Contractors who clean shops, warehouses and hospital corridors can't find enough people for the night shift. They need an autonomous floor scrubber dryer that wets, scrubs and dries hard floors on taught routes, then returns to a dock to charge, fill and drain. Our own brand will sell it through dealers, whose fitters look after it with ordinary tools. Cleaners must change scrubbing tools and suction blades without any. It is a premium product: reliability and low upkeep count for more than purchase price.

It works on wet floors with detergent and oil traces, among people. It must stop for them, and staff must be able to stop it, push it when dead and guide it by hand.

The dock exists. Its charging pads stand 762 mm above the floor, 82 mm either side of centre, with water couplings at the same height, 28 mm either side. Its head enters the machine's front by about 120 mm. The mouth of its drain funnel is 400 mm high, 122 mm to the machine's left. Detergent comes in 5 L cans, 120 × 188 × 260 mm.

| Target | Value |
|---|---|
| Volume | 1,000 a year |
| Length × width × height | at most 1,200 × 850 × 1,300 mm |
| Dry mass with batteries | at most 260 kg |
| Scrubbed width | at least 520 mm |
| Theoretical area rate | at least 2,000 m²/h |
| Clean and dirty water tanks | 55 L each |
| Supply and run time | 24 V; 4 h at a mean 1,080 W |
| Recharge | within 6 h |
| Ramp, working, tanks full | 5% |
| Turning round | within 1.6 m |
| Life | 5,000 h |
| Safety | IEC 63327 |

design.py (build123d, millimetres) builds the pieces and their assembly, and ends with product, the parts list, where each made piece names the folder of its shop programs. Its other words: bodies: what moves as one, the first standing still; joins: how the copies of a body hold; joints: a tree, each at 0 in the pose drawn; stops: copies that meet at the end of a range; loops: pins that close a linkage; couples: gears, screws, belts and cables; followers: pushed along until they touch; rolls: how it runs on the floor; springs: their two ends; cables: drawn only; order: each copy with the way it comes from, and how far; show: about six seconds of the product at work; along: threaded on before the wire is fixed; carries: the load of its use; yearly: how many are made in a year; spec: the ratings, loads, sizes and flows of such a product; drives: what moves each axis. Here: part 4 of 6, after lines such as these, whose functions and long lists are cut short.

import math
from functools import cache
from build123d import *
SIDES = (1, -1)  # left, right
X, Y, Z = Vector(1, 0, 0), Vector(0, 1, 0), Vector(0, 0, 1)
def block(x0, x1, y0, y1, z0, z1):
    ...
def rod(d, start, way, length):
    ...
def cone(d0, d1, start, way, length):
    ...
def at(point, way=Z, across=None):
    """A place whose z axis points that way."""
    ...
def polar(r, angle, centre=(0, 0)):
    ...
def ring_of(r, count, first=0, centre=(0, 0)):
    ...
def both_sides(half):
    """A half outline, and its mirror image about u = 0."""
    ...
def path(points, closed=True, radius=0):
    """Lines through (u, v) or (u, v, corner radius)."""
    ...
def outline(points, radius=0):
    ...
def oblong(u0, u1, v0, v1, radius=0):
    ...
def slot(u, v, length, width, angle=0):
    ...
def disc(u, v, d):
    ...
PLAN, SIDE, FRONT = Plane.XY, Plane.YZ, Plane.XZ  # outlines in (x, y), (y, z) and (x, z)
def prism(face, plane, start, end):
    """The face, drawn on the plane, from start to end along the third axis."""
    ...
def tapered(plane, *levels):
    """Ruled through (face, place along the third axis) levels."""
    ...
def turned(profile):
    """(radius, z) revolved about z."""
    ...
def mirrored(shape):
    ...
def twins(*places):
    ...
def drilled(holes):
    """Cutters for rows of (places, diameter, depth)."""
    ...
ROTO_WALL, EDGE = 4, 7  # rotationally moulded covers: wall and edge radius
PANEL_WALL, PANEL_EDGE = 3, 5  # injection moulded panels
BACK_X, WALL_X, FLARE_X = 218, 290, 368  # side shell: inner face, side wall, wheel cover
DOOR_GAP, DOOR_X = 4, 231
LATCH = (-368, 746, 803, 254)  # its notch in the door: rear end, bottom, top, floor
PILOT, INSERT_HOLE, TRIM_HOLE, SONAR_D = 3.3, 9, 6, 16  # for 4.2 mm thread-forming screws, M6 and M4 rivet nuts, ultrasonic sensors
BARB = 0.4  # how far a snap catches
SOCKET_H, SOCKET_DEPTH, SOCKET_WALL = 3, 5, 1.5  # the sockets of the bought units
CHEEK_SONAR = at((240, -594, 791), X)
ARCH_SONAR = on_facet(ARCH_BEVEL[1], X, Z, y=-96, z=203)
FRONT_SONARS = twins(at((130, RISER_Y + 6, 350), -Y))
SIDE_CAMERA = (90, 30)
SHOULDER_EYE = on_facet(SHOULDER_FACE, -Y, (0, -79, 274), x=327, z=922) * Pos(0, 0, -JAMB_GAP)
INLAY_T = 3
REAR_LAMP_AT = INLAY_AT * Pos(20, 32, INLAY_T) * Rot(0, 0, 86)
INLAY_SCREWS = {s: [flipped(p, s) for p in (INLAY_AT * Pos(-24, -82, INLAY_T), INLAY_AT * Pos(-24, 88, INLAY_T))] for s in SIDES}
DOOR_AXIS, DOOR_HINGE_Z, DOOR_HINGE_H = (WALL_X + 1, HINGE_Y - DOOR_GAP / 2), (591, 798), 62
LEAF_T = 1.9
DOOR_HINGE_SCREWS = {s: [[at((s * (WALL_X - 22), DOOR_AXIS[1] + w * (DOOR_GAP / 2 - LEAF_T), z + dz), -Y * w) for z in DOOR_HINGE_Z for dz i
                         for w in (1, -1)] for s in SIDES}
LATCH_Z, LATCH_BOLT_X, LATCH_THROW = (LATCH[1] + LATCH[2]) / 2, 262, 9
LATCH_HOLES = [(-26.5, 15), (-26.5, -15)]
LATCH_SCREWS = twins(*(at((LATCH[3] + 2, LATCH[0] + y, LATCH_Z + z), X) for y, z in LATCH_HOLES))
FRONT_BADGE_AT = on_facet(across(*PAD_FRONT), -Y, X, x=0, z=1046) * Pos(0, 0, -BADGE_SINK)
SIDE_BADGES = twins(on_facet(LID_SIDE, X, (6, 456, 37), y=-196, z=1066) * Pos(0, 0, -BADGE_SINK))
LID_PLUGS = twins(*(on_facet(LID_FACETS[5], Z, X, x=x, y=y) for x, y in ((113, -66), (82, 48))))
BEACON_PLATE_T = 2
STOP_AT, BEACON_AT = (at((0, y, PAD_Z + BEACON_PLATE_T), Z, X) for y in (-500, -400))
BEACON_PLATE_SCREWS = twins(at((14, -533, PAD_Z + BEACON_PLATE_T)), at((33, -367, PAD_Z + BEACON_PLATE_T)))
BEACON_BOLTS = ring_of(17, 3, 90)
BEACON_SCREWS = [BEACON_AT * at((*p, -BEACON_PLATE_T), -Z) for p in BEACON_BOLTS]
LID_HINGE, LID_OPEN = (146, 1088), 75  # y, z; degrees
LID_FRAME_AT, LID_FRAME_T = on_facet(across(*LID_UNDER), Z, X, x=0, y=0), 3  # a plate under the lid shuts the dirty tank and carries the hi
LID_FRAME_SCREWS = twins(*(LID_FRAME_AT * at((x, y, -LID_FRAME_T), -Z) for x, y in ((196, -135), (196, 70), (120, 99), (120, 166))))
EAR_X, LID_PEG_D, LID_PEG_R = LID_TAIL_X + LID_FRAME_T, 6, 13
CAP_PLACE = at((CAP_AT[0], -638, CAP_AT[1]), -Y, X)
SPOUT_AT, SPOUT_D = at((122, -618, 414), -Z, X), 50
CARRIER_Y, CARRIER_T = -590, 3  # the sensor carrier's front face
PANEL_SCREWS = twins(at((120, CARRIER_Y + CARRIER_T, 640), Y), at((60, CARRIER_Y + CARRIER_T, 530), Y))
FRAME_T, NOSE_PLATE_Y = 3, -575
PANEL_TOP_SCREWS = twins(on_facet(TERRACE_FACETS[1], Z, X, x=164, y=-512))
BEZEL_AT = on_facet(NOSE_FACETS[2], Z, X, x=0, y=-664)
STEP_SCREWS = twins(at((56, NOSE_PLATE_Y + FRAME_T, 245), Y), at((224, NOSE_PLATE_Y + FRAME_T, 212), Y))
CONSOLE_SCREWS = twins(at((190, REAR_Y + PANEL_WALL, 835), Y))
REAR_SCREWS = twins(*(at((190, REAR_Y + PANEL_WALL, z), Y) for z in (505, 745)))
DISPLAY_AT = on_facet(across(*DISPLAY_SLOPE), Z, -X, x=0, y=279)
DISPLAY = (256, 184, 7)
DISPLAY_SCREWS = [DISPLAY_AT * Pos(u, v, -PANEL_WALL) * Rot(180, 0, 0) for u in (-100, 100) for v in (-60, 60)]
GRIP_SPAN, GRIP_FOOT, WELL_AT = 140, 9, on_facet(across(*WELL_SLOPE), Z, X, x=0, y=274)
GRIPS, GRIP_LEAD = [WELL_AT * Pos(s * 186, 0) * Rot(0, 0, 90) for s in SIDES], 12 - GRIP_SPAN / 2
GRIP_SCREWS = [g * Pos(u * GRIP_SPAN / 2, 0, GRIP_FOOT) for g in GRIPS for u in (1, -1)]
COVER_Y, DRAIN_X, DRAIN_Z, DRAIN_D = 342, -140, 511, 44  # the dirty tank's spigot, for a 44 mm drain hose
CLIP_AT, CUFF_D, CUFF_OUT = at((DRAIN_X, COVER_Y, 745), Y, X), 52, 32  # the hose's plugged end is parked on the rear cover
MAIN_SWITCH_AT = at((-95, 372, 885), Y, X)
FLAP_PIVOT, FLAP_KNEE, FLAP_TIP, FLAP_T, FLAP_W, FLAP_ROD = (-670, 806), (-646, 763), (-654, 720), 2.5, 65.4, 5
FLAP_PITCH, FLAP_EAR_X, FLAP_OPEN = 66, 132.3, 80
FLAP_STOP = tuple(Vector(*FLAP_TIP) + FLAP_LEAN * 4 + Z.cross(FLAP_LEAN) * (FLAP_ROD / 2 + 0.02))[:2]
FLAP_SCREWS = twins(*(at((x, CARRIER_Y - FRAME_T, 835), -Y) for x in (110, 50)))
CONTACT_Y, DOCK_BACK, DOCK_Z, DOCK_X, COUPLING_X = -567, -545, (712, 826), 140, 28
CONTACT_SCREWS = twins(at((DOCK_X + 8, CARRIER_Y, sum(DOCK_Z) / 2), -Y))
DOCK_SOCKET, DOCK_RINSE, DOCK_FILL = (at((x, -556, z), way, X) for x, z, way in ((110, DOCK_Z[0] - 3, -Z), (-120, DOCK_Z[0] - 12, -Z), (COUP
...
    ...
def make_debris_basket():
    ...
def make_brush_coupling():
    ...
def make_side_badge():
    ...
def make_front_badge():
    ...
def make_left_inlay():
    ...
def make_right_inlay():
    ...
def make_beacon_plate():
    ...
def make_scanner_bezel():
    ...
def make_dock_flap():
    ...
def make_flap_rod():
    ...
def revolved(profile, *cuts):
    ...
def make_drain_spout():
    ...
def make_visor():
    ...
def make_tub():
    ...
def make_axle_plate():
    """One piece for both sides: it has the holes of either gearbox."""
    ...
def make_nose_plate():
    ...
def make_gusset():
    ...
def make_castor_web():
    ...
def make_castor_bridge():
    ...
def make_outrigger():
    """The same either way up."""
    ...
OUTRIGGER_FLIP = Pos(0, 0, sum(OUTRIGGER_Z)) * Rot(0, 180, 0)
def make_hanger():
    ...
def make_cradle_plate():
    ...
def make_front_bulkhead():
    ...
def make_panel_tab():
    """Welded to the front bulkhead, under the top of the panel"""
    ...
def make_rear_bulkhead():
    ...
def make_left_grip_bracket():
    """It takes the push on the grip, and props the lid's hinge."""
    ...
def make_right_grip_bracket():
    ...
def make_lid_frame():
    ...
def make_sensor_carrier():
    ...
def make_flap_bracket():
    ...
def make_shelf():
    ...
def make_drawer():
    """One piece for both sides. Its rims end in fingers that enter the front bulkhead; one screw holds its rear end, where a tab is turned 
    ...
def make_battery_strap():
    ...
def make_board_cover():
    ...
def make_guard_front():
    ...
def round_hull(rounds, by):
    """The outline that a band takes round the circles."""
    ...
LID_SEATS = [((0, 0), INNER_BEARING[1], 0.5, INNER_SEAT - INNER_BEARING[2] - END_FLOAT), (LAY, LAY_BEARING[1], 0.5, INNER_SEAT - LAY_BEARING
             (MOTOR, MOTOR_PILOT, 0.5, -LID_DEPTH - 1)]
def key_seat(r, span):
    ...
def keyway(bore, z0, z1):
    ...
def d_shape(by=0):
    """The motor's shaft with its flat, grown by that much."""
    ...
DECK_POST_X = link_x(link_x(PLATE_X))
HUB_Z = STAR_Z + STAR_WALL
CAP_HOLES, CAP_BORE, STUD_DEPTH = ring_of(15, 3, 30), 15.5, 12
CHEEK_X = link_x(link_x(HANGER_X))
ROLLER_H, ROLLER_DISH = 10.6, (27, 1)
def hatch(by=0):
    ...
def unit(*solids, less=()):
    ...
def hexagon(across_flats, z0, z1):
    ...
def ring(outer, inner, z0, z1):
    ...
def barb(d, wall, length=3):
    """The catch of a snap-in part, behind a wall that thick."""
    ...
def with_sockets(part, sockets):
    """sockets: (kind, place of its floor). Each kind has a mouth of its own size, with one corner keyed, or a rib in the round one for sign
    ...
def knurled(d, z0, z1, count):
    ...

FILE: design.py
def make_lid_plug():
    return unit(turned([(0, -8), (6, -8), (6, 0), (10, 0), (8, 5, 1.5), (0, 5)]), barb(12, ROTO_WALL))


def make_sonar(wall):
    return unit(turned([(0, -12), (SONAR_D / 2, -12), (SONAR_D / 2, 0), (10, 0), (9.5, 2), (6, 2), (5.5, 1), (0, 1)]), barb(SONAR_D, wall))


def make_camera(length, width, depth):
    lenses = [rod(11, (u * length / 4, 0, depth - 0.6), Z, 1) for u in (-1, 0, 1)]
    body = unit(prism(slot(0, 0, length, width), PLAN, 0, depth), less=[*lenses, *(rod(4, (u * CAMERA_HOLES / 2, 0, 0), Z, 8) for u in (1, -1))])
    return with_sockets(body, [("data", CAMERA_SOCKET)])


def make_side_camera():
    rim = lambda by: slot(0, 0, *(v + 2 * by for v in SIDE_CAMERA))
    catch = tapered(PLAN, (rim(BARB), -ROTO_WALL - 0.2), (rim(-0.2), -ROTO_WALL - 4))
    body = unit(prism(rim(-0.1), PLAN, -22, 0), prism(rim(1.5), PLAN, 0, 1), catch, less=[prism(rim(-5.5), PLAN, -3, 1)])
    return with_sockets(body, [("data", SIDE_CAMERA_SOCKET)])


def make_scanner():
    head = turned([(0, 130), (40, 130), (42, 132), (42, 140), (34, 140), (37, 168), (0, 168)])
    base = prism(round_hull([((0, 0), 37), ((-70, 28), 22)], 0), PLAN, 168, 178)
    body = unit(head, base, prism(oblong(-100, -58, 2, 62, 5), PLAN, 150, 222), less=[rod(6, p, X, 10) for p in SCANNER_FEET])
    return with_sockets(body, SCANNER_SOCKETS.items())


def make_top_scanner():
    head = turned([(0, 0), (36, 0), (36, 18), (31, 19), (32, 30), (27, 50), (0, 50)]).moved(at((0, -628, 938), (0, 0.42, -0.91)))
    body = prism(outline([(-546, 974), (-608, 974), (-664, 928), (-650, 922), (-590, 940), (-546, 944)]), SIDE, -40, 40)
    return with_sockets(unit(head, body, less=drilled([(TOP_SCANNER_SCREWS, 4, 12)])), [("data", TOP_SCANNER_SOCKET)])


def make_dock_contacts():
    """A pocket behind the carrier, with two pads and two water couplings on its floor."""
    y, (low, high), middle = CARRIER_Y + CARRIER_T, DOCK_Z, 762
    pocket = block(-FLAP_EAR_X - 3, FLAP_EAR_X + 3, y - 1, CONTACT_Y, low + 6, high - 6)
    housing = block(-DOCK_X, DOCK_X, y, DOCK_BACK, low, high).fuse(block(-DOCK_X - 16, DOCK_X + 16, y, y + 12, low, high)).cut(pocket)
    pads = [prism(oblong(s * 82 - 25, s * 82 + 25, middle - 20, middle + 20, 4), FRONT, CONTACT_Y - 2, CONTACT_Y + 1) for s in SIDES]
    couplings = [ring(20, 10, -1, 12).moved(at((s * COUPLING_X, CONTACT_Y, middle), -Y)) for s in SIDES]
    tails = [ring(d, d - 3, -13, 0).moved(p) for d, p in ((11, DOCK_RINSE), (8, DOCK_FILL))]
    return with_sockets(unit(housing, *pads, *couplings, *tails, less=drilled([(CONTACT_SCREWS, 4, 14)])), [("power", DOCK_SOCKET)])


def make_rear_lamp():
    return unit(tapered(PLAN, (slot(0, 0, 96, 16), 0), (slot(0, 0, 92, 12), 6)), rod(12, (0, 0, 0), -Z, INLAY_T + 3), barb(12, INLAY_T))


def make_display():
    w, h, t = DISPLAY[0] / 2, DISPLAY[1] / 2, DISPLAY[2]
    return unit(prism(oblong(-w, w, -h, h, 6), PLAN, 0, t), less=[prism(oblong(-w + 4, w - 4, -h + 4, h - 4, 3), PLAN, t - 0.6, t),
        *drilled([([DISPLAY_AT.inverse() * p for p in DISPLAY_SCREWS], 4, 8.5)])])


def make_grip():
    u = GRIP_SPAN / 2
    spine = path([(-u, 0), (-u, 50, 24), (u, 50, 24), (u, 0)], closed=False).moved(Location(FRONT))
    switch = prism(slot(0, 0, 76, 12), PLAN, 33, 42)  # under the fingers
    return unit(Solid.sweep(disc(-u, 0, 27), spine), switch, rod(11, (GRIP_LEAD, 0, 0), Z, 6), less=[rod(d, (s * u, 0, z), Z, 70) for s in SIDES for d, z in ((6.6, 0), (11, GRIP_FOOT))])


def make_main_switch():
    return unit(rod(22, (0, 0, 0), -Z, 25), prism(oblong(-34, 34, -24, 24, 6), PLAN, 0, 5), prism(slot(0, 0, 52, 12), PLAN, 5, 13), barb(22, PANEL_WALL))


def make_stop_body():
    return unit(turned([(0, -45), (11, -45), (11, 0), (20, 0), (17, 16), (6, 16), (6, 4), (0, 4)]))


def make_stop_nut():
    return unit(hexagon(27, 0, 6), less=[rod(22, (0, 0, 0), Z, 6)])


def make_stop_button():
    return unit(turned([(0, 9), (5.9, 9), (5.9, 20), (15, 20), (14.5, 32, 2), (0, 32)]))


BEACON_H = 33


def make_beacon_base():
    return unit(rod(76, (0, 0, 0), Z, BEACON_H), cone(65.9, 65.1, (0, 0, BEACON_H), Z, 4),
                less=[rod(12, (0, 0, 0), Z, 40), *(rod(4, (*p, 0), Z, 10) for p in BEACON_BOLTS)])


def make_beacon_lamp():
    return unit(cone(56, 46, (0, 0, BEACON_H + 4), Z, 48), rod(12, (0, 0, 0), Z, BEACON_H + 5))


def make_lid_hinge_block():
    body = prism(outline([(112, EAR_Z), (190, EAR_Z), (190, 1078, 8), (166, 1105, 10), (112, 1105, 6)]), SIDE, EAR_X + 4, 215)
    return unit(body, less=[rod(12.1, (EAR_X, *LID_HINGE), X, 22.5), *drilled([(LID_HINGE_SCREWS[:2], 6.6, 10)]),
                            *(rod(12, p.position, Z, 70) for p in LID_HINGE_SCREWS[:2])])


def make_right_hinge_block():
    return mirrored(make_lid_hinge_block())


def make_lid_hinge_shaft():
    return unit(rod(36, (0, 0, 0), Z, 3.5), rod(12, (0, 0, 0), Z, 22), *(rod(LID_PEG_D + PRESS, (s * LID_PEG_R, 0, 0), -Z, LID_FRAME_T) for s in SIDES))


def make_door_leaf(moving):
    """One leaf of a hinge with a knock-out pin: its pin is the z axis, and it reaches toward -x."""
    h, way = DOOR_HINGE_H / 2, -1 if moving else 1
    face, knuckles = way * (DOOR_GAP / 2 - LEAF_T), [(-10, 10)] if moving else [(-h, -10.2), (10.2, h)]
    sinks = [cone(8, 4, (-23, face, z), Y * way, LEAF_T) for z in (-20, 20)]
    return unit(block(-34, -3.2, *sorted((face, way * DOOR_GAP / 2)), -h, h),
                *(s for a, b in knuckles for s in (rod(6, (0, 0, a), Z, b - a), block(-4, 0, *sorted((face, way * DOOR_GAP / 2)), a, b))),
                less=[rod(3 + 0.1 * moving, (0, 0, -h), Z, 2 * h), *sinks])


def make_latch_case():
    """x out of the door, y to the rear; the origin is on the notch's floor, at its rear end."""
    h, deep = (LATCH[2] - LATCH[1]) / 2 - 0.5, WALL_X - LATCH[3]
    pocket = block(2, deep + 2, -60, -22, -h + 2, h - 2)
    return unit(block(0, deep - 6, -38, -LATCH_THROW - 1, -h, h), block(deep - 6, deep, -22, -LATCH_THROW - 1, -h, h),
                less=[pocket, rod(9.1, (LATCH_BOLT_X - LATCH[3], -60, 0), Y, 48), *(rod(4.6, (-1, *p), X, 5) for p in LATCH_HOLES)])


def make_latch_slide():
    x, deep = LATCH_BOLT_X - LATCH[3], WALL_X - LATCH[3]
    return unit(rod(9, (x, -55, 0), Y, 33), block(x, deep + 1, -37, -33.5, -4, 4), prism(oblong(-44, -31.5, -25, 25, 5), SIDE, deep - 5.5, deep + 2))


def make_arch_leaf(moving):
    way, x, h = -1 if moving else 1, ARCH_X - ARCH_HINGE[0], ARCH_HINGE_H / 2
    knuckles = [(-9, 9)] if moving else [(-h, -9.2), (9.2, h)]
    solids = [block(x, x + ARCH_LEAF, *sorted((way * 3, way * 16)), -h, h),
              *(s for a, b in knuckles for s in (rod(5.6, (0, 0, a), Z, b - a), block(x, x + ARCH_LEAF, *sorted((0, way * 4)), a, b)))]
    holes = [rod(4.5, (x - 1, way * 10, z), X, 4) for z in ARCH_HOLES]
    return unit(*solids, less=[*holes, rod(2.6, (0, 0, -h), Z, 2 * h)]) if moving else unit(*solids, rod(2.5, (0, 0, -h), Z, 2 * h), less=holes)


def make_castor_plate():
    return unit(prism(oblong(-68, 68, -33, 33, 8), PLAN, GUARD_Z - 5, GUARD_Z), rod(62, (0, 0, 122), Z, 9), rod(20, (0, 0, 112), Z, 11),
                less=drilled([([Pos(0, -CASTOR_Y) * p for p in CASTOR_SCREWS], 9, 6)]))


def make_castor_fork():
    """With the foot deflector in front of its wheel."""
    w, y, z = CASTOR_W / 2 + 1, CASTOR_TRAIL, CASTOR_D / 2
    side = prism(outline([(-32, 121.9), (32, 121.9), (y + 22, z + 5, 12), (y + 12, z - 18, 12), (-80, 24, 6), (-80, 52, 10), (-38, 78)]), SIDE, -50, 50)
    plan = prism(outline(both_sides([(26, -81), (38, -30, 60), (38, 70)])), PLAN, 0, 130)
    return unit(side & plan, less=[rod(CASTOR_D + 8, (-w, y, z), X, 2 * w), rod(20.1, (0, 0, 111.9), Z, 11), block(-w, w, -10, 100, 0, z)]).fuse(rod(12,
        (-36, y, z), X, 72))


def make_castor_wheel(d, width, bore):
    return revolved([(bore / 2 + 0.05, -width / 2), (d / 2, -width / 2, width / 5), (d / 2, width / 2, width / 5), (bore / 2 + 0.05, width / 2)])


def make_tail_stem():
    z = BAR_TOP - BAR_T
    return unit(rod(10, (0, 0, 81), Z, STEM_TOP - 81), hexagon(17, z - 5, z), rod(34, (0, 0, 86), Z, 5))


def make_tail_fork():
    z = SQUEEGEE_DROP + TAIL_D / 2
    side = prism(outline([(-17, 85.9), (17, 85.9), (TAIL_TRAIL + 9, z, 6), (TAIL_TRAIL, z - 10, 6), (-17, 76)]), SIDE, -14, 14)
    return unit(side, less=[block(-10.5, 10.5, -30, 60, 0, 79), rod(10.1, (0, 0, 80.9), Z, 7)]).fuse(rod(6, (-15, TAIL_TRAIL, z), X, 30))


def make_wheel():
    z0, r, bore = WHEEL_SEAT[1], WHEEL_D / 2 - TREAD, WHEEL_SEAT[0]
    z1 = z0 + WHEEL_W
    return revolved([(bore / 2, z0), (22, z0), (26, z0 + 25), (72, z0 + 25), (76, z0), (r, z0), (r, z1), (76, z1), (72, z1 - 25), (26, z1 - 25), (22, z1),
                     (bore / 2, z1)], *keyway(bore + 0.02, z0, z1))


def make_tyre():
    z0, r = WHEEL_SEAT[1], WHEEL_D / 2
    return revolved([(r - TREAD, z0), (r, z0, 5), (r, z0 + WHEEL_W, 5), (r - TREAD, z0 + WHEEL_W)])


def make_drive_motor():
    body = turned([(0, -MOTOR_L), (22, -MOTOR_L), (24, 2 - MOTOR_L), (24, -142), (14, -142), (14, -137), (40, -137), (40, -115), (46, -115), (48, -113),
                   (48, -14), (46, -13), (46, 0), (MOTOR_PILOT / 2 - 0.02, 0), (MOTOR_PILOT / 2 - 0.02, 3), (0, 3)])
    arm = prism(oblong(36, BRAKE_ARM + 4, -4, 4, 2) - disc(BRAKE_ARM, 0, 2.5), PLAN, BRAKE_Z - 2, BRAKE_Z + 2).rotate(Axis.Z, BRAKE_ANGLE)
    ribs = [prism(slot(0, -88, 50, 6, 90), SIDE, 44, 48.8).rotate(Axis.Z, a) for a in (250, 290)]
    bolts = [hexagon(7, -140, -136).moved(Pos(*p)) for p in ring_of(32, 4, 0)]  # they tie the brake on
    seams = [ring(100, 94.5, z, z + 1) for z in (-36, -104)] + [ring(84, 77, BRAKE_Z - 8, BRAKE_Z - 6.5)]
    motor = unit(body.cut(*seams), arm, *ribs, *bolts, hexagon(17, -MOTOR_L - 2, -MOTOR_L), less=[rod(50.2, (0, 0, -100), Z, 85), rod(PINION_BORE + 0.1, (0, 0, -20), Z, 30),
                 *(rod(5, (x - MOTOR[0], y - MOTOR[1], 0), -Z, 10) for x, y in MOTOR_BOLTS)])
    return with_sockets(motor, MOTOR_SOCKETS.items())


def make_lever_switch():
    length, width, high = LEVER_SWITCH
    body = unit(prism(oblong(0, length, -width / 2, width / 2, 3), PLAN, 0, high), less=drilled([([LEVER_SWITCH_AT.inverse() * p for p in SWITCH_SCREWS], 4.5, high)]))
    return with_sockets(body, [("signal", SWITCH_SOCKET)])


def make_drive_rotor():
    return unit(rod(50, (0, 0, -99.9), Z, 84.8), rod(PINION_BORE, (0, 0, -20), Z, 20 + LID_DEPTH), prism(d_shape(), PLAN, LID_DEPTH, LID_DEPTH + PINION_Z[1]))


def make_lever_grip():
    return unit(prism(oblong(LEVER_LENGTH - 64, LEVER_LENGTH, -13, 13, 6), PLAN, -2, FRAME_T + 2),
                less=[block(0, LEVER_LENGTH - 3, -8.7, 8.7, 0.05, FRAME_T - 0.05)])


def make_brush_motor():
    box = prism(oblong(-45, 45, -72, 42, 10), PLAN, DECK_T, 92)
    can = turned([(0, 0), (42, 0), (42, 160), (36, 172), (0, 172)]).moved(at((44, -35, 52), X))
    motor = unit(box, can, rod(40, (0, 0, 0), Z, DECK_T + 1), less=[rod(25.1, (0, 0, -1), Z, 21), rod(60.2, (0, 0, 20), Z, 30),
        *(rod(6, (*p, DECK_T), Z, 14) for p in BRUSH_BOLTS)])
    return with_sockets(motor, [("motor", BRUSH_SOCKET)])


def make_brush_shaft():
    return unit(rod(60, (0, 0, 20.1), Z, 29.8), rod(25, (0, 0, HUB_TOP), Z, 30), rod(20, (0, 0, HUB_Z + 1), Z, 45),
                less=[key_seat(10, BRUSH_KEY), rod(8, (0, 0, HUB_Z), Z, 22)])


def tuft_roots():
    return [rod(5.6, (*p, BLOCK_Z + 1), Z, 11) for p in ring_of(119, 8)]


def make_bristles():
    tip = BLOCK_Z - BRISTLE
    tufts = []
    for root, end, count in ((131, BRUSH_D / 2 - 3.6, 96), (119, 127, 72), (106, 112, 64)):
        tuft = Solid.make_loft([outline(ring_of(r, 5, 0, (u, 0))).outer_wire().moved(Pos(0, 0, z)) for r, u,
                                z in ((3.6, end, tip), (2.8, root, BLOCK_Z + 1))], ruled=True)
        tufts += [tuft.rotate(Axis.Z, 360 * k / count) for k in range(count)]
    return unit(ring(270, 204, BLOCK_Z, BLOCK_Z + 2).fuse(*tufts, *tuft_roots()))


def make_brush_block():
    return unit(ring(272, 124, BLOCK_Z, BLOCK_Z + 18), less=[ring(270, 204, BLOCK_Z, BLOCK_Z + 2), *tuft_roots(),
        *(rod(PILOT, (*p, BLOCK_Z), Z, 14) for p in COUPLING_BOLTS)])


def make_nozzle():
    return unit(rod(10, (0, 0, -8), Z, 9), hexagon(14, 0, 6), rod(13, (0, 0, 6), Z, 16), less=[rod(6, (0, 0, -9), Z, 40)])


def make_actuator_body():
    """The tail eye is the origin; the rod leaves along z, the motor lies toward +y."""
    housing = prism(oblong(-18, 18, -18, 58, 15), PLAN, 14, 55)
    body = unit(rod(20, (-EYE_W / 2, 0, 0), X, EYE_W), block(-10, 10, -9, 9, 0, 15), housing, rod(30, (0, 0, 50), Z, 105), rod(35, (0, 39, 50), Z, 70),
                less=[rod(PIVOT_D + 0.1, (-30, 0, 0), X, 60), rod(20.1, (0, 0, 59.9), Z, 100)])
    return with_sockets(body, [("actuator", ACTUATOR_SOCKET)])


def make_actuator_rod():
    return unit(rod(19.9, (0, 0, 60), Z, ACTUATOR_SHUT - 60), rod(22, (-EYE_W / 2, 0, ACTUATOR_SHUT), X, EYE_W),
                less=[rod(PIVOT_D + 0.1, (-30, 0, ACTUATOR_SHUT), X, 60)])


def make_star_knob():
    lobes = outline([(*polar(15 + 5 * (k % 2), k * 30), 3) for k in range(12)])
    return unit(prism(lobes, PLAN, 11, 21), rod(16, (0, 0, 0), Z, 12), rod(6, (0, 0, 0), -Z, 12))


def make_tip_knob():
    return unit(knurled(32, 6, 14, 36), rod(14, (0, 0, 0), Z, 7), rod(6, (0, 0, 0), -Z, 12))


def make_wiper_buffer():
    return revolved([(2.5, 0), (14, 0), (14, 8), (9, 15, 2), (0, 15), (0, 13), (2.5, 13)])


def make_battery():
    w, l, h = BATTERY[0] / 2, BATTERY[1] / 2, BATTERY[2]
    groove = prism(outline([(-l - 1, h + 1), (-l - 1, h - 6), (-l + 3, h - 2), (l - 3, h - 2), (l + 1, h - 6), (l + 1, h + 1)]), SIDE, -20.2, 20.2)  # for the strap
    return unit(prism(oblong(-w, w, -l, l, 8), PLAN, 0, h), hexagon(24, -11, 0).moved(BATTERY_GLAND), less=[groove])

def make_unit(name):
    """A pump, valve or controller on its foot plate."""
    w, l, h = (UNITS[name][1][0] / 2, UNITS[name][1][1] / 2, UNITS[name][1][2])
    foot = prism(oblong(-w - 14, w + 14, -min(l, 20), min(l, 20), 4), PLAN, 0, FOOT_T)
    holes = [rod(5.5, (u * (w + 7), 0, 0), Z, FOOT_T) for u in (1, -1)]
    own = UNITS[name][0].inverse()
    if name in WET_UNITS:
        tails = [ring(*TAILS[hose], -13, 0).moved(own * port(name, key)) for key, (_, _, hose) in PORTS[name].items()]
        body = unit(foot, block(-w, 0, -l, l, 1, h), rod(min(2 * l, h) - 6, (-1, 0, h / 2), X, w + 1), block(0, w, -8, 8, 1, h / 2), *tails, less=holes)
    else:
        clear = 0 if name in sum(DRAWER_UNITS, []) else max(PLUGS[kind][0] for kind in SOCKETS[name].values())
        fins = [block(u - 2, u + 2, -l - 1, l - 8 - clear, h - 8, h + 1) for u in range(int(-w) + 12, int(w) - 8, 9) if l > 30 and w > 30]
        body = unit(foot, prism(oblong(-w, w, -l, l, 4), PLAN, 0, h), less=holes + fins)
    return with_sockets(body, [(kind, own * socket(name, key)) for key, kind in SOCKETS[name].items()])


def pipe_end():
    """Inside the dirty tank, with the bead that a fitting snaps over."""
    r = PIPE_D / 2
    return turned([(r - 3, -PIPE_IN), (r - 0.2, -PIPE_IN), (r + BARB, 4 - PIPE_IN), (r, 4 - PIPE_IN), (r, 0), (r - 3, 0)])


def screw_slots(spots):
    return [prism(slot(*p, 2 * PIPE_SET + 5.5, 5.5, 90), PLAN, -1, 4) for p in spots]


TURBINE_BASE = 8


def make_turbine():
    body = turned([(PIPE_D / 2, 0), (70, 0), (70, 50, 6), (45, 56), (45, 120, 8), (0, 120), (0, 36), (66, 36), (66, TURBINE_BASE), (PIPE_D / 2, TURBINE_BASE)])
    outlet = lambda d, length: rod(d, (0, 0, 0), -Z, length).moved(TURBINE_AT.inverse() * EXHAUST)
    feet = [prism(slot(*polar(TURBINE_FOOT - 10, a), 42, 22, a), PLAN, 0, 3) for a in (90, 210, 330)]
    housing = unit(body, outlet(STUB_D, 87), *feet, less=[outlet(STUB_D - 4, 85), *screw_slots(ring_of(TURBINE_FOOT, 3, 90))])
    return with_sockets(housing, [("motor", TURBINE_SOCKET)])


ELBOW_REACH = 84


def elbow(d, wall, start, corner, drop):
    spine = path([(0, start), (0, corner, 0.8 * d), (drop, corner)], closed=False).moved(Location(SIDE))
    return Solid.sweep((disc(0, 0, d) - disc(0, 0, d - 2 * wall)).face().moved(Pos(0, 0, start)), spine)


def make_inlet_bend():
    return unit(elbow(PIPE_D + 6, 2, 10 - PIPE_IN, -80, 55), ring(PIPE_D + 4, PIPE_D, 4.1 - PIPE_IN, 10 - PIPE_IN))


def make_inlet_elbow():
    return unit(elbow(PIPE_D, 3, 0, ELBOW_REACH, 70), pipe_end(), prism((slot(0, 0, 90, 64) - disc(0, 0, PIPE_D - 2)).face(), PLAN, 0, 3), less=screw_slots(INLET_HOLES))


def make_grommet():
    return unit(ring(GROMMET_D + 0.8, PIPE_D - 0.8, -9, 0), ring(58, PIPE_D - 0.8, 0, 3))  # drawn free: it is squeezed by a sixth


def make_float_cage():
    """A riser leads up to the seat, and the float's cage hangs under it. y points down.
    Its pipe is one with it and leaves the tank through the grommet, so the joint to the turbine lies outside, in the dry."""
    seat, r, back = at((0, -100, -96), Y, X), PIPE_D / 2, -26
    duct = lambda by: [block(by - 36, 36 - by, by - 124, 28 - by, by - 60, back - by), block(by - 36, 36 - by, by - 124, -100 - by, by - 132, back - by)]
    cage = turned([(31, 0), (34, 0), (34, 70, 8), (0, 70), (0, 67), (31, 67, 6)]).cut(*(block(-40, 40, -3, 3, 6, 58).rotate(Axis.Z, a)
        for a in range(0, 180, 30)))
    pipe = turned([(0, back - 1), (r, back - 1), (r, TURBINE_BASE + 0.1), (r + BARB, TURBINE_BASE + 0.1), (r - 0.2, TURBINE_BASE + 4), (0, TURBINE_BASE + 4)])
    return unit(*duct(0), cage.moved(seat), pipe, less=[*duct(2.5), rod(PIPE_D - 5, (0, 0, back - 4), Z, 50), rod(40, (0, 0, 1), -Z, 5).moved(seat)])


def make_hatch_seal():
    band = lambda a, b, z0, z1: prism((hatch(a) - hatch(b)).face(), PLAN, z0, z1)
    return unit(band(12, -3, 0, SEAL_DRAWN), band(0, -3, -TANK_WALL, 0), band(4, -3, -TANK_WALL - 2, -TANK_WALL))


def make_filler_cap():
    return unit(turned([(0, 2), (FILLER_D / 2 - 3, 2), (FILLER_D / 2 - 3, -14), (FILLER_D / 2 - 1, -14), (FILLER_D / 2 + BARB, -TANK_WALL - 0.6),
                        (FILLER_D / 2, -TANK_WALL - 0.1), (FILLER_D / 2, 0), (FILLER_D / 2 + 8, 0), (FILLER_D / 2 + 7, 5), (0, 5)]))


BOSS_THREAD = SPIN_BOSS[2] + TANK_WALL + 2


def make_tank_boss():
    return unit(ring(SPIN_BOSS[1], FITTING_D, 0, SPIN_BOSS[2]), ring(SPIN_BOSS[0], FITTING_D, SPIN_BOSS[2] - BOSS_THREAD, 0))


def fitting():
    """What all tank fittings have: a thread M20 x 1.5 under a collar and a hexagon."""
    return [rod(FITTING_D, (0, 0, 0), -Z, BOSS_THREAD), rod(30, (0, 0, 0), Z, 3), hexagon(24, 3, 10)]


def make_outlet(inside=BOSS_THREAD, hose=14):
    """A swivel elbow. With a stem it is the dip tube, the rinsing lance or the fill valve."""
    tail, (d, bore) = HOSE_TAIL.position, TAILS[hose]
    return unit(*fitting(), rod(16, (0, 0, 0), -Z, inside), rod(22, (0, 0, 10), Z, 24), rod(d, (0, 0, tail.Z), X, tail.X),
                less=[rod(9, (0, 0, 29), -Z, inside + 35), rod(bore, (0, 0, tail.Z), X, 40)])


SENSOR_SOCKET = Pos(0, 0, 10 + SOCKET_H)


def make_level_sensor():
    return with_sockets(unit(*fitting(), rod(16, (0, 0, 0), -Z, DIP)), [("signal", SENSOR_SOCKET)])


def make_float_switch():
    return with_sockets(unit(*fitting(), rod(10, (0, 0, 0), -Z, 30), rod(17, (0, 0, -28), -Z, 52)), [("signal", SENSOR_SOCKET)])


def make_hose_clip():
    """y points down."""
    centre = (0, -10, CUFF_OUT)
    return unit(rod(CUFF_D + 4, centre, Y, 20), block(-12, 12, -10, 10, 0, 8), less=[rod(CUFF_D, centre, Y, 20), block(-21, 21, -11, 11, CUFF_OUT, 70), rod(5, (0, 0, 0), Z, 7)])


def make_drain_plug():
    """The hose's cuff, with the plug in it and the plug's wing."""
    return unit(rod(CUFF_D, (0, 0, -30), Z, 56), prism(slot(0, 0, 40, 6), PLAN, 26, 40), less=[ring(60, CUFF_D - 3, 16, 17), rod(DRAIN_D, (0, 0, -30), Z, 2)])


def make_detergent_can():
    return unit(prism(oblong(-60, 60, -94, 94, 18), PLAN, 0, 236), rod(42, (0, -50, 236), Z, 22),
                prism(oblong(-10, 78, 226, 260, 12) - oblong(4, 64, 236, 248, 5), SIDE, -10, 10))


# ---------------------------------------------------------------- where the copies stand
HERE = Location()
STEEL, STAINLESS, ALUMINIUM, GEAR_STEEL, ACETAL = "mild steel S235", "stainless steel 304", "aluminium 5052-H32", "alloy steel 42CrMo4", "acetal (POM)"
RUBBER, BLADE_RUBBER = "rubber NR", "rubber NBR"


def pair_of(x, t):
    """A flat piece at x, and its twin on the other side."""
    return [HERE, Pos(-2 * x - t, 0, 0)]


def links(plate, y, heights, angle):
    return [at((x, y, z), X, Y) * Rot(0, 0, angle) for x in (link_x(plate), -link_x(plate) - LINK_T) for z in heights]


def geared(centre, phase):
    return [g * Pos(*centre) * Rot(0, 0, phase) for g in GEARBOXES]


def meshing(direction, phase):
    """The turn of a pinion that stands in that direction from a gear with this turn, so that tooth meets gap."""
    return direction + 180 + (direction - phase) * GEAR_TEETH / PINION_TEETH + 180 / PINION_TEETH


LAY_PHASE = meshing(LAY_ANGLE, 0)
MOTOR_PHASE = meshing(MOTOR_ANGLE, LAY_PHASE)
LAY_BEARINGS = in_gearboxes([LAY], OUTER_SEAT) + in_gearboxes([LAY], INNER_SEAT - LAY_BEARING[2])
WHEEL_END = WHEEL_SEAT[1] + WHEEL_W
FLAP_X = [(k - 1.5) * FLAP_PITCH for k in range(4)]
PIVOT_ROWS = [(PLATE_X, [(DECK_PIVOT_Y, z) for z in DECK_PIVOT_Z]), (link_x(PLATE_X), DECK_HANG),
              # Four pivots a row: left low, left high, right low, right high
              (HANGER_X, [(SQUEEGEE_PIVOT_Y, z) for z in SQUEEGEE_PIVOT_Z]), (link_x(HANGER_X), [(CHEEK_Y, z) for z in SQUEEGEE_PIVOT_Z])]
PIVOTS = [p for plate, spots in PIVOT_ROWS for p in pivots(plate, spots)]
BUSHES = [p for plate, spots in PIVOT_ROWS for p in twins(*(at((plate, *s), -X) for s in spots))]
ACTUATORS = [at((0, *DECK_TAIL), -Y, X), at((0, *SQUEEGEE_TAIL), -Z, -X)]
sided = lambda x, y, z: [Pos(x, y, z), Pos(-x, y, z) * Rot(0, 180, 0)]  # for what is the same either way up
ARCH_HINGES = sided(*ARCH_HINGE)
DOOR_HINGES = [sided(*DOOR_AXIS, z)[k] for k in (0, 1) for z in DOOR_HINGE_Z]
LATCHES = sided(LATCH[3], LATCH[0], LATCH_Z)
SHELL_STUDS = [p * Pos(0, 0, 0.5) for s in SIDES for p in SHELL_SCREWS[s][:HUNG]]
SWING_PIVOT, SWING_STOP_AT, YOKE_PIN = at((0, SWING_Y, YOKE_Z - 10), -Z), at((0, SWING_Y + SWING_STOP, YOKE_Z), -Z), at((CHEEK_X + LINK_T, *SQUEEGEE_EYE), X)


def far_side(screws, grip):
    """Where the nuts of these screws stand."""
    return [p * Pos(0, 0, -grip) * Rot(180, 0, 0) for p in screws]


def half(places, k):
    """The left (1) or the right (2) of twins."""
    return places[(k - 1) * len(places) // 2:k * len(places) // 2]


PIN_WASHERS = far_side(ACTUATOR_PINS, 50) + far_side([YOKE_PIN], 65)
CLINCHED = [  # the sheet that holds the nuts, thread, screws, grip
    ("Tub 1", 6, FRONT_WALL_SCREWS, 2 * FRAME_T), ("Tub 1", 6, SHELF_SCREWS, PLATE_T + 2 * FRAME_T), ("Tub 1", 6, DRAWER_SCREWS, DRAWER_T + FRAME_T),
    ("Nose plate 1", 6, GUARD_SCREWS, 2 * FRAME_T),
    ("Front bulkhead 1", 4, VISOR_SCREWS, 2 + FRAME_T), ("Front bulkhead 1", 5, HUB_SCREWS, FOOT_T + FRAME_T),
    ("Rear bulkhead 1", 6, LID_HINGE_SCREWS, 8 + FRAME_T), ("Rear bulkhead 1", 5, WALL_SCREWS + CONSOLE_SCREWS + REAR_SCREWS, FOOT_T + FRAME_T),
    ("Rear bulkhead 1", 5, BOX_SCREWS, 1.5 + FRAME_T),
    ("Sensor carrier 1", 6, CARRIER_SCREWS, FRAME_T + CARRIER_T), ("Sensor carrier 1", 4, FLAP_SCREWS, FRAME_T + CARRIER_T),
    ("Guard front 1", 6, FRONT_SKIRT_SCREWS + CORNER_SKIRT_SCREWS[::2], CLAMP_T + FRAME_T),
    *((f"{which} rail 1", 5, screws, STRIP_T + BLADE_T + FRAME_T) for which, screws in (("Rear", REAR_BLADE_SCREWS), ("Front", FRONT_BLADE_SCREWS))),
    *((f"Wiper guide {k + 1}", 5, WIPER_GUIDE_SCREWS[2 * k:2 * k + 2], 2 * FRAME_T) for k in range(4)),
    *(row for k, Hand in ((1, "Left"), (2, "Right")) for row in (
        (f"Outrigger {k}", 6, half(OUTRIGGER_SCREWS, k), 2 * FRAME_T), (f"{Hand} rail 1", 6, half(CORNER_SKIRT_SCREWS, k)[1:], CLAMP_T + FRAME_T),
        (f"{Hand} grip bracket 1", 6, half(GRIP_SCREWS, k), GRIP_FOOT + PANEL_WALL + PLATE_T),
        (f"{Hand} wiper carrier 1", 5, half(WIPER_SCREWS, k), STRIP_T + BLADE_T + FRAME_T), (f"Arch plate {k}", 5, half(ARCH_SCREWS, k), 2 * FRAME_T),
        (f"Arch plate {k}", 4, half(ARCH_HINGE_SCREWS, k)[:2], ARCH_LEAF + FRAME_T), (f"Arch flap {k}", 4, half(ARCH_HINGE_SCREWS, k)[2:],
            ARCH_LEAF + FRAME_T)))]
CLINCH_NUTS = {size: [(sheet, p) for sheet, d, screws, grip in CLINCHED if d == size for p in far_side(screws, grip)] for size in (4, 5, 6)}
PLACES = {
    "Left shell": [HERE],
    "Left shoulder": [HERE],
    "Left door": [HERE],
    "Right shell": [HERE],
    "Right shoulder": [HERE],
    "Right door": [HERE],
    "Lid": [HERE],
    "Front panel": [HERE],
    "Step cover": [HERE],
    "Console": [HERE],
    "Rear cover": [HERE],
    "Lens": LAMPS,
    "Front cap": [CAP_PLACE],
    "Release tab": TABS,
    "Beacon dome": [BEACON_AT * Pos(0, 0, BEACON_H)],
    "Debris basket": [BASKET_AT],
    "Brush coupling": BRUSHES,
    "Side badge": SIDE_BADGES,
    "Front badge": [FRONT_BADGE_AT],
    "Left inlay": [HERE],
    "Right inlay": [HERE],
    "Beacon plate": [HERE],
    "Scanner bezel": [BEZEL_AT],
    "Dock flap": [Pos(x, 0, 0) for x in FLAP_X],
    "Flap rod": [at((0, *p), X) for p in (FLAP_PIVOT, FLAP_STOP)],
    "Drain spout": [SPOUT_AT * Rot(180, 0, 0)],
    "Visor": [HERE],
    "Tub": [HERE],
    "Axle plate": pair_of(PLATE_X, PLATE_T),
    "Nose plate": [HERE],
    "Gusset": pair_of(PLATE_X, PLATE_T),
    "Castor bridge": [HERE],
    "Castor web": [HERE],
    "Outrigger": [HERE, OUTRIGGER_FLIP],
    "Hanger": pair_of(HANGER_X, PLATE_T),
    "Cradle plate": pair_of(CRADLE_X, PLATE_T),
    "Front bulkhead": [HERE],
    "Panel tab": PANEL_TOP_SCREWS,
    "Rear bulkhead": [HERE],
    "Left grip bracket": [HERE],
    "Right grip bracket": [HERE],
    "Lid frame": [LID_FRAME_AT],
    "Sensor carrier": [HERE],
    "Flap bracket": [HERE],
    "Shelf": [HERE],
    "Drawer": BATTERIES,
    "Battery strap": BATTERIES,
    "Board cover": [BOARD_AT],
    "Guard front": [HERE],
    "Left rail": [HERE],
    "Right rail": [HERE],
    "Front skirt": [HERE],
    "Front strip": [HERE],
    "Left skirt": [HERE],
    "Right skirt": [HERE],
    "Left corner strip": [HERE],
    "Right corner strip": [HERE],
    "Arch plate": pair_of(ARCH_X - FRAME_T, FRAME_T),
    "Arch flap": pair_of(ARCH_X - FRAME_T, FRAME_T),
    "Wiper guide": [Pos(0, y) * Rot(0, 0, turn) for turn in (0, 180) for y in WIPER_GUIDE_Y],
    "Left wiper carrier": [HERE],
    "Right wiper carrier": [HERE],
    "Left wiper blade": [HERE],
    "Right wiper blade": [HERE],
    "Left wiper strip": [HERE],
    "Right wiper strip": [HERE],
    "Wiper finger": [Pos(0, LIFTER_Y) * Rot(0, 0, turn) for turn in (0, 180)],
    "Gear case": GEARBOXES,
    "Gear lid": GEARBOXES,
    "Axle": GEARBOXES,
    "Layshaft": geared(LAY, LAY_PHASE),
    "Output gear": GEARBOXES,
    "Lay gear": geared(LAY, LAY_PHASE),
    "Motor pinion": geared(MOTOR, MOTOR_PHASE),
    "Cross member": [HERE],
    "Brake lever": [LEVER_AT],
    "Deck plate": [HERE],
    "Deck post": pair_of(DECK_POST_X, LINK_T),
    "Wear scale": [SCALE_AT],
    "Deck link": links(PLATE_X, DECK_PIVOT_Y, DECK_PIVOT_Z, 180 - DECK_SWING),
    "Rocker shaft": [at((-link_x(PLATE_X), DECK_PIVOT_Y, DECK_PIVOT_Z[1]), X)],
    "Rocker lever": [at((x, DECK_PIVOT_Y, DECK_PIVOT_Z[1]), X, Y) * Rot(0, 0, 90 - DECK_SWING) for x in (LEVER_X, -LEVER_X - PLATE_T)],
    "Brush hub": BRUSHES,
    "Brush cap": BRUSHES,
    "Squeegee link": links(HANGER_X, SQUEEGEE_PIVOT_Y, SQUEEGEE_PIVOT_Z, 0),
    "Yoke cheek": pair_of(CHEEK_X, LINK_T),
    "Yoke base": [HERE],
    "Swing arm": [HERE],
    "Swing bush": [Pos(0, SWING_Y, BAR_TOP)],
    "Squeegee bar": [HERE],
    "Tip plate": [HERE, Pos(0, 0, BAR_TOP + TIP_TOP) * Rot(0, 180, 0)],
    "End block": END_BLOCKS,
    "Castor arm": [c * Rot(0, 0, -s * TAIL_SPLAY) for c, s in zip(TAIL_CASTORS, SIDES)],
    "Channel roof": [HERE],
    "Rear rail": [HERE],
    "Rear blade": [HERE],
    "Rear strap": [HERE],
    "Front rail": [HERE],
    "Front blade": [HERE],
    "Front strap": [HERE],
    "Squeegee spring": [at(a, b - a) for a, b in SPRING_ENDS[:1]],
    "Deck spring": [at(a, b - a) for a, b in SPRING_ENDS[1:]],
    "Hose stub": [Pos(*STUB_AT, STUB_Z[0])],
    "Tip roller": [p * Pos(0, 0, ROLLER_H + 0.2) * Rot(180, 0, 0) for p in ROLLERS],
    "Fresh tank": [HERE],
    "Dirty tank": [HERE],
    "Tank stay": [at((x, STAY_Y[0], STAY_Z), Y) for x in STAY_X],
    "Lamp board": [p * Pos(0, 0, -LENS_DEPTH - 1.6) for p in LAMPS],
    "Power board": [BOARD_AT * Pos(0, 0, BOARD_LIFT)],
    "Wheel": GEARBOXES,
    "Tyre": GEARBOXES,
    "Drive motor": in_gearboxes([MOTOR], -LID_DEPTH),
    "Drive rotor": [p * Pos(0, 0, -LID_DEPTH) for p in geared(MOTOR, MOTOR_PHASE)],
    "Outer bearing ring": in_gearboxes([(0, 0)], OUTER_SEAT),
    "Outer bearing core": in_gearboxes([(0, 0)], OUTER_SEAT),
    "Inner bearing ring": in_gearboxes([(0, 0)], INNER_SEAT - INNER_BEARING[2]),
    "Inner bearing core": in_gearboxes([(0, 0)], INNER_SEAT - INNER_BEARING[2]),
    "Lay bearing ring": LAY_BEARINGS,
    "Lay bearing core": LAY_BEARINGS,
    "Axle wave spring": in_gearboxes([(0, 0)], LID_SEATS[0][3]),
    "Lay wave spring": in_gearboxes([LAY], LID_SEATS[1][3]),
    "Axle seal": in_gearboxes([(0, 0)], SEAL_SEAT - AXLE_SEAL[2]),
    "Gear key": GEARBOXES,
    "Wheel key": GEARBOXES,
    "Brush key": BRUSHES,
    "Gearbox dowel": in_gearboxes(DOWEL_LUGS, -EAR_T),
    "Brush stud": on_brushes(BRUSH_STUDS, HUB_Z + STUD_DEPTH - 16.5, Z),
    "Wheel washer": in_gearboxes([(0, 0)], WHEEL_END),
    "Wheel screw": in_gearboxes([(0, 0)], WHEEL_END + 5),
    "Lock washer": in_gearboxes([(0, 0)], WHEEL_END + 3) + on_brushes([(0, 0)], CAP_SEAT),
    "Gear lid screw": LID_SCREWS,
    "Cross screw": CROSS_SCREWS,
    "Gearbox screw": GEARBOX_SCREWS,
    "Motor screw": MOTOR_SCREWS,
    "M4 clinch nut": [p for _, p in CLINCH_NUTS[4]],
    "M5 clinch nut": [p for _, p in CLINCH_NUTS[5]],
    "M6 clinch nut": [p for _, p in CLINCH_NUTS[6]],
    "Lever pivot": [LEVER_AT * Pos(0, 0, 6)],
    "Lever nut": far_side([LEVER_AT], FRAME_T),
    "Lever washer": [LEVER_AT * Pos(0, 0, FRAME_T)],
    "Lever stop": [LEVER_AT * Pos(-LEVER_STOP, 0, -FRAME_T)],
    "Lever grip": [LEVER_AT],
    "Lever switch": [LEVER_SWITCH_AT],
    "Switch screw": SWITCH_SCREWS,
    "Castor plate": [Pos(0, CASTOR_Y)],
    "Castor fork": [Pos(0, CASTOR_Y)],
    "Castor wheel": [at((0, CASTOR_Y + CASTOR_TRAIL, CASTOR_D / 2), X)],
    "Castor screw": CASTOR_SCREWS,
    "Castor nut": far_side(CASTOR_SCREWS, 5 + PLATE_T),
    "Brush motor": BRUSHES,
    "Brush shaft": BRUSHES,
    "Brush motor screw": on_brushes(BRUSH_BOLTS, 0),
    "Brush cap screw": on_brushes([(0, 0)], CAP_SEAT - 2),
    "Coupling screw": on_brushes(COUPLING_BOLTS, BLOCK_Z - 3),
    "Brush block": BRUSHES,
    "Bristles": BRUSHES,
    "Nozzle": on_brushes([NOZZLE_AT], DECK_T, Z),
    "Pivot bush": BUSHES,
    "Pivot screw": PIVOTS,
    "Pivot nut": far_side(PIVOTS[:3:2] + PIVOTS[4:], PIVOT_GRIP + LINK_T),
    "Actuator body": ACTUATORS,
    "Actuator rod": [ACTUATORS[0], ACTUATORS[1] * Pos(0, 0, SQUEEGEE_TAIL[1] - SQUEEGEE_EYE[1] - ACTUATOR_SHUT)],
    "Actuator pin": ACTUATOR_PINS,
    "Yoke pin": [YOKE_PIN],
    "Pin washer": PIN_WASHERS,
    "Pin nut": [p * Pos(0, 0, 1.6) for p in PIN_WASHERS],
    "Yoke spacer": twins(at((EYE_W / 2 + 0.2, *SQUEEGEE_EYE), X)),
    "Spring post": SPRING_POSTS,
    "Post nut": far_side(SPRING_POSTS, POST_L + LINK_T),
    "Swing pivot": [SWING_PIVOT],
    "Swing nut": far_side([SWING_PIVOT], 10 + PLATE_T),
    "Swing washer": [Pos(0, SWING_Y, YOKE_Z - 10)],
    "Swing stop": [SWING_STOP_AT],
    "Swing stop nut": far_side([SWING_STOP_AT], PLATE_T),
    "Star knob": KNOBS,
    "Tip knob": TIP_KNOBS,
    "End block screw": END_BLOCK_SCREWS,
    "Roller screw": [p * Pos(0, 0, 10) for p in ROLLERS],
    "Tail stem": TAIL_CASTORS,
    "Tail fork": TAIL_CASTORS,
    "Tail wheel": [c * at((0, TAIL_TRAIL, SQUEEGEE_DROP + TAIL_D / 2), X) for c in TAIL_CASTORS],
    "Tail nut": [c * Pos(0, 0, BAR_TOP + BAR_T) for c in TAIL_CASTORS],
    "Blade screw": REAR_BLADE_SCREWS + FRONT_BLADE_SCREWS,
    "Wiper stud": [p * Pos(0, 0, -4 - FRAME_T) for p in WIPER_PINS],

    "Wiper pin": WIPER_PINS,
    "Wiper nut": [p * Pos(0, 0, 1) for p in WIPER_PINS],
    "Buffer stud": [p * Pos(0, 0, -FRAME_T) for p in WIPER_BUFFERS],
    "Wiper buffer": WIPER_BUFFERS,
    "Wiper guide screw": WIPER_GUIDE_SCREWS,
    "Wiper screw": WIPER_SCREWS,
    "Guard screw": GUARD_SCREWS,
    "Outrigger screw": OUTRIGGER_SCREWS,
    "Skirt screw": FRONT_SKIRT_SCREWS + CORNER_SKIRT_SCREWS,
    "Skirt rivet": SKIRT_RIVETS,
    "Tab screw": TAB_SCREWS,
    "Arch screw": ARCH_SCREWS,
    "Arch hinge screw": ARCH_HINGE_SCREWS,
    "Arch leaf": ARCH_HINGES,
    "Arch swing leaf": ARCH_HINGES,
    "Scanner": SCANNERS,
    "Scanner screw": SCANNER_SCREWS,
    "Top scanner": [HERE],
    "Visor screw": VISOR_SCREWS + TOP_SCANNER_SCREWS,
    "Upright camera": [CAMERAS[0]],
    "Level camera": [CAMERAS[1]],
    "Camera spacer": [p * Pos(0, 0, -CARRIER_T) * Rot(180, 0, 0) for p in CAMERA_SCREWS],
    "Camera screw": CAMERA_SCREWS,
    "Side camera": twins(SHOULDER_EYE),
    "Sonar": twins(CHEEK_SONAR, ARCH_SONAR),
    "Front sonar": FRONT_SONARS,
    "Edge trim": [Pos(*SHELF_WAY[:2], SHELF_TOP)],
    "Grommet D6mm": [p for p, d in GROMMETS if d == 6],
    "Grommet D3mm": [p for p, d in GROMMETS if d == 3],
    "Grommet D16mm": [p for p, d in GROMMETS if d == 16],
    "Grommet D26mm": [p for p, d in GROMMETS if d == 26],
    "Grommet D44mm": [p for p, d in GROMMETS if d == 44],
    "Grommet D80mm": [p for p, d in GROMMETS if d == 80],
    "Dock contacts": [HERE],
    "Contact screw": CONTACT_SCREWS,
    "Flap screw": FLAP_SCREWS,
    "Panel screw": PANEL_SCREWS + STEP_SCREWS,
    "Panel top screw": PANEL_TOP_SCREWS,
    "Panel insert": [p * Pos(0, 0, -FRAME_T) for p in PANEL_SCREWS + STEP_SCREWS],
    "Lamp screw": LAMP_SCREWS,
    "Carrier screw": CARRIER_SCREWS,
    "Bulkhead screw": FRONT_WALL_SCREWS,
    "Shelf screw": SHELF_SCREWS,
    "Drawer screw": DRAWER_SCREWS,
    "Drawer stud": sum(DRAWER_STUDS, []),
    "Drawer nut": sum(DRAWER_NUTS, []),
    "Pump stud": PUMP_STUDS,
    "Pump nut": PUMP_NUTS,
    "Shell stud": SHELL_STUDS,
    "Shell screw": SHELL_SCREWS[1][HUNG:] + SHELL_SCREWS[-1][HUNG:] + SHOULDER_SCREWS[1] + SHOULDER_SCREWS[-1],
    "Tank peg": [p * Pos(0, 0, -PLATE_T) for p in TANK_SCREWS[0]],
    "Tank screw": TANK_SCREWS[1],
    "Lid frame screw": LID_FRAME_SCREWS,
    "Trim nut": [p * Pos(0, 0, -t) for t, screws in ((2, LATCH_SCREWS), (INLAY_T, INLAY_SCREWS[1] + INLAY_SCREWS[-1]), (BEACON_PLATE_T, BEACON_PLATE_SCREWS))
                 for p in screws],
    "Rivet nut": [p * Pos(0, 0, -t) for t, screws in ((FRAME_T, SHELL_SCREWS.values()), (PLATE_T, TANK_SCREWS), (FRAME_T, SHOULDER_SCREWS.values()),
        (LID_FRAME_T, [LID_FRAME_SCREWS])) for p in sum(screws, [])],
    "Door leaf": DOOR_HINGES,
    "Door swing leaf": DOOR_HINGES,
    "Door pin": [Pos(p.position) * Pos(0, 0, -30) for p in DOOR_HINGES],
    "Hinge screw": [p for s in SIDES for leaf in DOOR_HINGE_SCREWS[s] for p in leaf],
    "Hinge nut": [p * Pos(0, 0, -LEAF_T) for s in SIDES for leaf in DOOR_HINGE_SCREWS[s] for p in leaf],
    "Latch case": LATCHES,
    "Latch slide": LATCHES,
    "Latch screw": LATCH_SCREWS,
    "Inlay screw": INLAY_SCREWS[1] + INLAY_SCREWS[-1],
    "Rear lamp": twins(REAR_LAMP_AT),
    "Left lid hinge": [HERE],
    "Right lid hinge": [HERE],
    "Lid hinge shaft": twins(at((EAR_X, *LID_HINGE), X, Y)),
    "Lid hinge screw": LID_HINGE_SCREWS,
    "Lid plug": LID_PLUGS,
    "Stop body": [STOP_AT],
    "Stop nut": [STOP_AT * Pos(0, 0, -BEACON_PLATE_T - 6)],
    "Stop button": [STOP_AT],
    "Beacon base": [BEACON_AT],
    "Beacon lamp": [BEACON_AT],
    "Beacon screw": BEACON_SCREWS,
    "Beacon plate screw": BEACON_PLATE_SCREWS,
    "Display": [DISPLAY_AT],
    "Display screw": DISPLAY_SCREWS,
    "Grip": GRIPS,
    "Grip screw": GRIP_SCREWS,
    "Main switch": [MAIN_SWITCH_AT],
    "Console screw": CONSOLE_SCREWS + REAR_SCREWS,
    "Battery": BATTERIES,
    "Water pump": [UNITS["Water pump"][0]],
    "Water valve": [UNITS["Water valve"][0]],
    "Dosing pump": [UNITS["Dosing pump"][0]],
    "Drain pump": [UNITS["Drain pump"][0]],
    "Contactor": [UNITS["Contactor"][0]],
    "Fuse box": [UNITS["Fuse box"][0]],
    "Charger": [UNITS["Charger"][0]],
    "Computer": [UNITS["Computer"][0]],
    "Safety controller": [UNITS["Safety controller"][0]],
    "Converter": [UNITS["Converter"][0]],
    "Drive controller": [UNITS["Drive controller"][0]],
    "Brush controller": [UNITS["Brush controller"][0]],
    "Sensor hub": [UNITS["Sensor hub"][0]],
    "Unit screw": WALL_SCREWS + HUB_SCREWS,
    "Cover screw": BOX_SCREWS,
    "Standoff": [BOARD_AT * Pos(*p) for p in BOARD_HOLES],
    "Board screw": [BOARD_AT * Pos(*p, BOARD_LIFT + 1.6) for p in BOARD_HOLES],
    "Turbine": [TURBINE_AT],
    "Inlet elbow": [INLET_AT],
    "Tank grommet": [p * Pos(0, 0, DIRTY_Y[1] - REAR_FACE) for p in (TURBINE_AT, INLET_AT)],
    "Float cage": [TURBINE_AT],
    "Inlet bend": [INLET_AT],
    "Hatch seal": HATCHES,
    "Filler cap": [FILLER_AT],
    "Tank boss": sum(TANK_PORTS, []),
    "Fitting seal": [p * Pos(0, 0, SPIN_BOSS[2]) for p in sum(TANK_PORTS, [])],
    "Outlet": [OUTLET_AT],
    "Rinse lance": [RINSE_AT],
    "Dip tube": [DIP_AT],
    "Fill valve": [FILL_AT],
    "Level sensor": [LEVEL_AT],
    "Float switch": [FLOAT_AT],
    "Hose clip": [CLIP_AT],
    "Clip screw": far_side([CLIP_AT], PANEL_WALL),
    "Drain plug": [Pos((CLIP_AT * Pos(0, 0, CUFF_OUT)).position)],
    "Detergent can": [Pos(156, 17, SHELF_TOP)],
}


def copies(name, piece):
    return [place * piece for place in PLACES[name]]


if __name__ == "__main__":
    assembly = Compound(children=[
        *copies("Left shell", make_left_shell()),  # Left shell
        *copies("Left shoulder", make_left_shoulder()),  # Left shoulder
        *copies("Left door", make_left_door()),  # Left door
        *copies("Right shell", make_right_shell()),  # Right shell
        *copies("Right shoulder", make_right_shoulder()),  # Right shoulder
        *copies("Right door", make_right_door()),  # Right door
        *copies("Lid", make_lid()),  # Lid
        *copies("Front panel", make_front_panel()),  # Front panel
        *copies("Step cover", make_step_cover()),  # Step cover
        *copies("Console", make_console()),  # Console
        *copies("Rear cover", make_rear_cover()),  # Rear cover
        *copies("Lens", make_lens()),  # Lens
        *copies("Front cap", make_front_cap()),  # Front cap
        *copies("Release tab", make_release_tab()),  # Release tab
        *copies("Beacon dome", make_beacon_dome()),  # Beacon dome
        *copies("Debris basket", make_debris_basket()),  # Debris basket
        *copies("Brush coupling", make_brush_coupling()),  # Brush coupling
        *copies("Side badge", make_side_badge()),  # Side badge
        *copies("Front badge", make_front_badge()),  # Front badge
        *copies("Left inlay", make_left_inlay()),  # Left inlay
        *copies("Right inlay", make_right_inlay()),  # Right inlay
        *copies("Beacon plate", make_beacon_plate()),  # Beacon plate
        *copies("Scanner bezel", make_scanner_bezel()),  # Scanner bezel
        *copies("Dock flap", make_dock_flap()),  # Dock flap
        *copies("Flap rod", make_flap_rod()),  # Flap rod
        *copies("Drain spout", make_drain_spout()),  # Drain spout
        *copies("Visor", make_visor()),  # Visor
        *copies("Tub", make_tub()),  # Tub
        *copies("Axle plate", make_axle_plate()),  # Axle plate
        *copies("Nose plate", make_nose_plate()),  # Nose plate
        *copies("Gusset", make_gusset()),  # Gusset
        *copies("Castor bridge", make_castor_bridge()),  # Castor bridge
        *copies("Castor web", make_castor_web()),  # Castor web
        *copies("Outrigger", make_outrigger()),  # Outrigger
        *copies("Hanger", make_hanger()),  # Hanger
        *copies("Cradle plate", make_cradle_plate()),  # Cradle plate
        *copies("Front bulkhead", make_front_bulkhead()),  # Front bulkhead
        *copies("Panel tab", make_panel_tab()),  # Panel tab
        *copies("Rear bulkhead", make_rear_bulkhead()),  # Rear bulkhead
        *copies("Left grip bracket", make_left_grip_bracket()),  # Left grip bracket
        *copies("Right grip bracket", make_right_grip_bracket()),  # Right grip bracket
        *copies("Lid frame", make_lid_frame()),  # Lid frame
        *copies("Sensor carrier", make_sensor_carrier()),  # Sensor carrier
        *copies("Flap bracket", make_flap_bracket()),  # Flap bracket
        *copies("Shelf", make_shelf()),  # Shelf
        *copies("Drawer", make_drawer()),  # Drawer
        *copies("Battery strap", make_battery_strap()),  # Battery strap
        *copies("Board cover", make_board_cover()),  # Board cover
        *copies("Guard front", make_guard_front()),  # Guard front
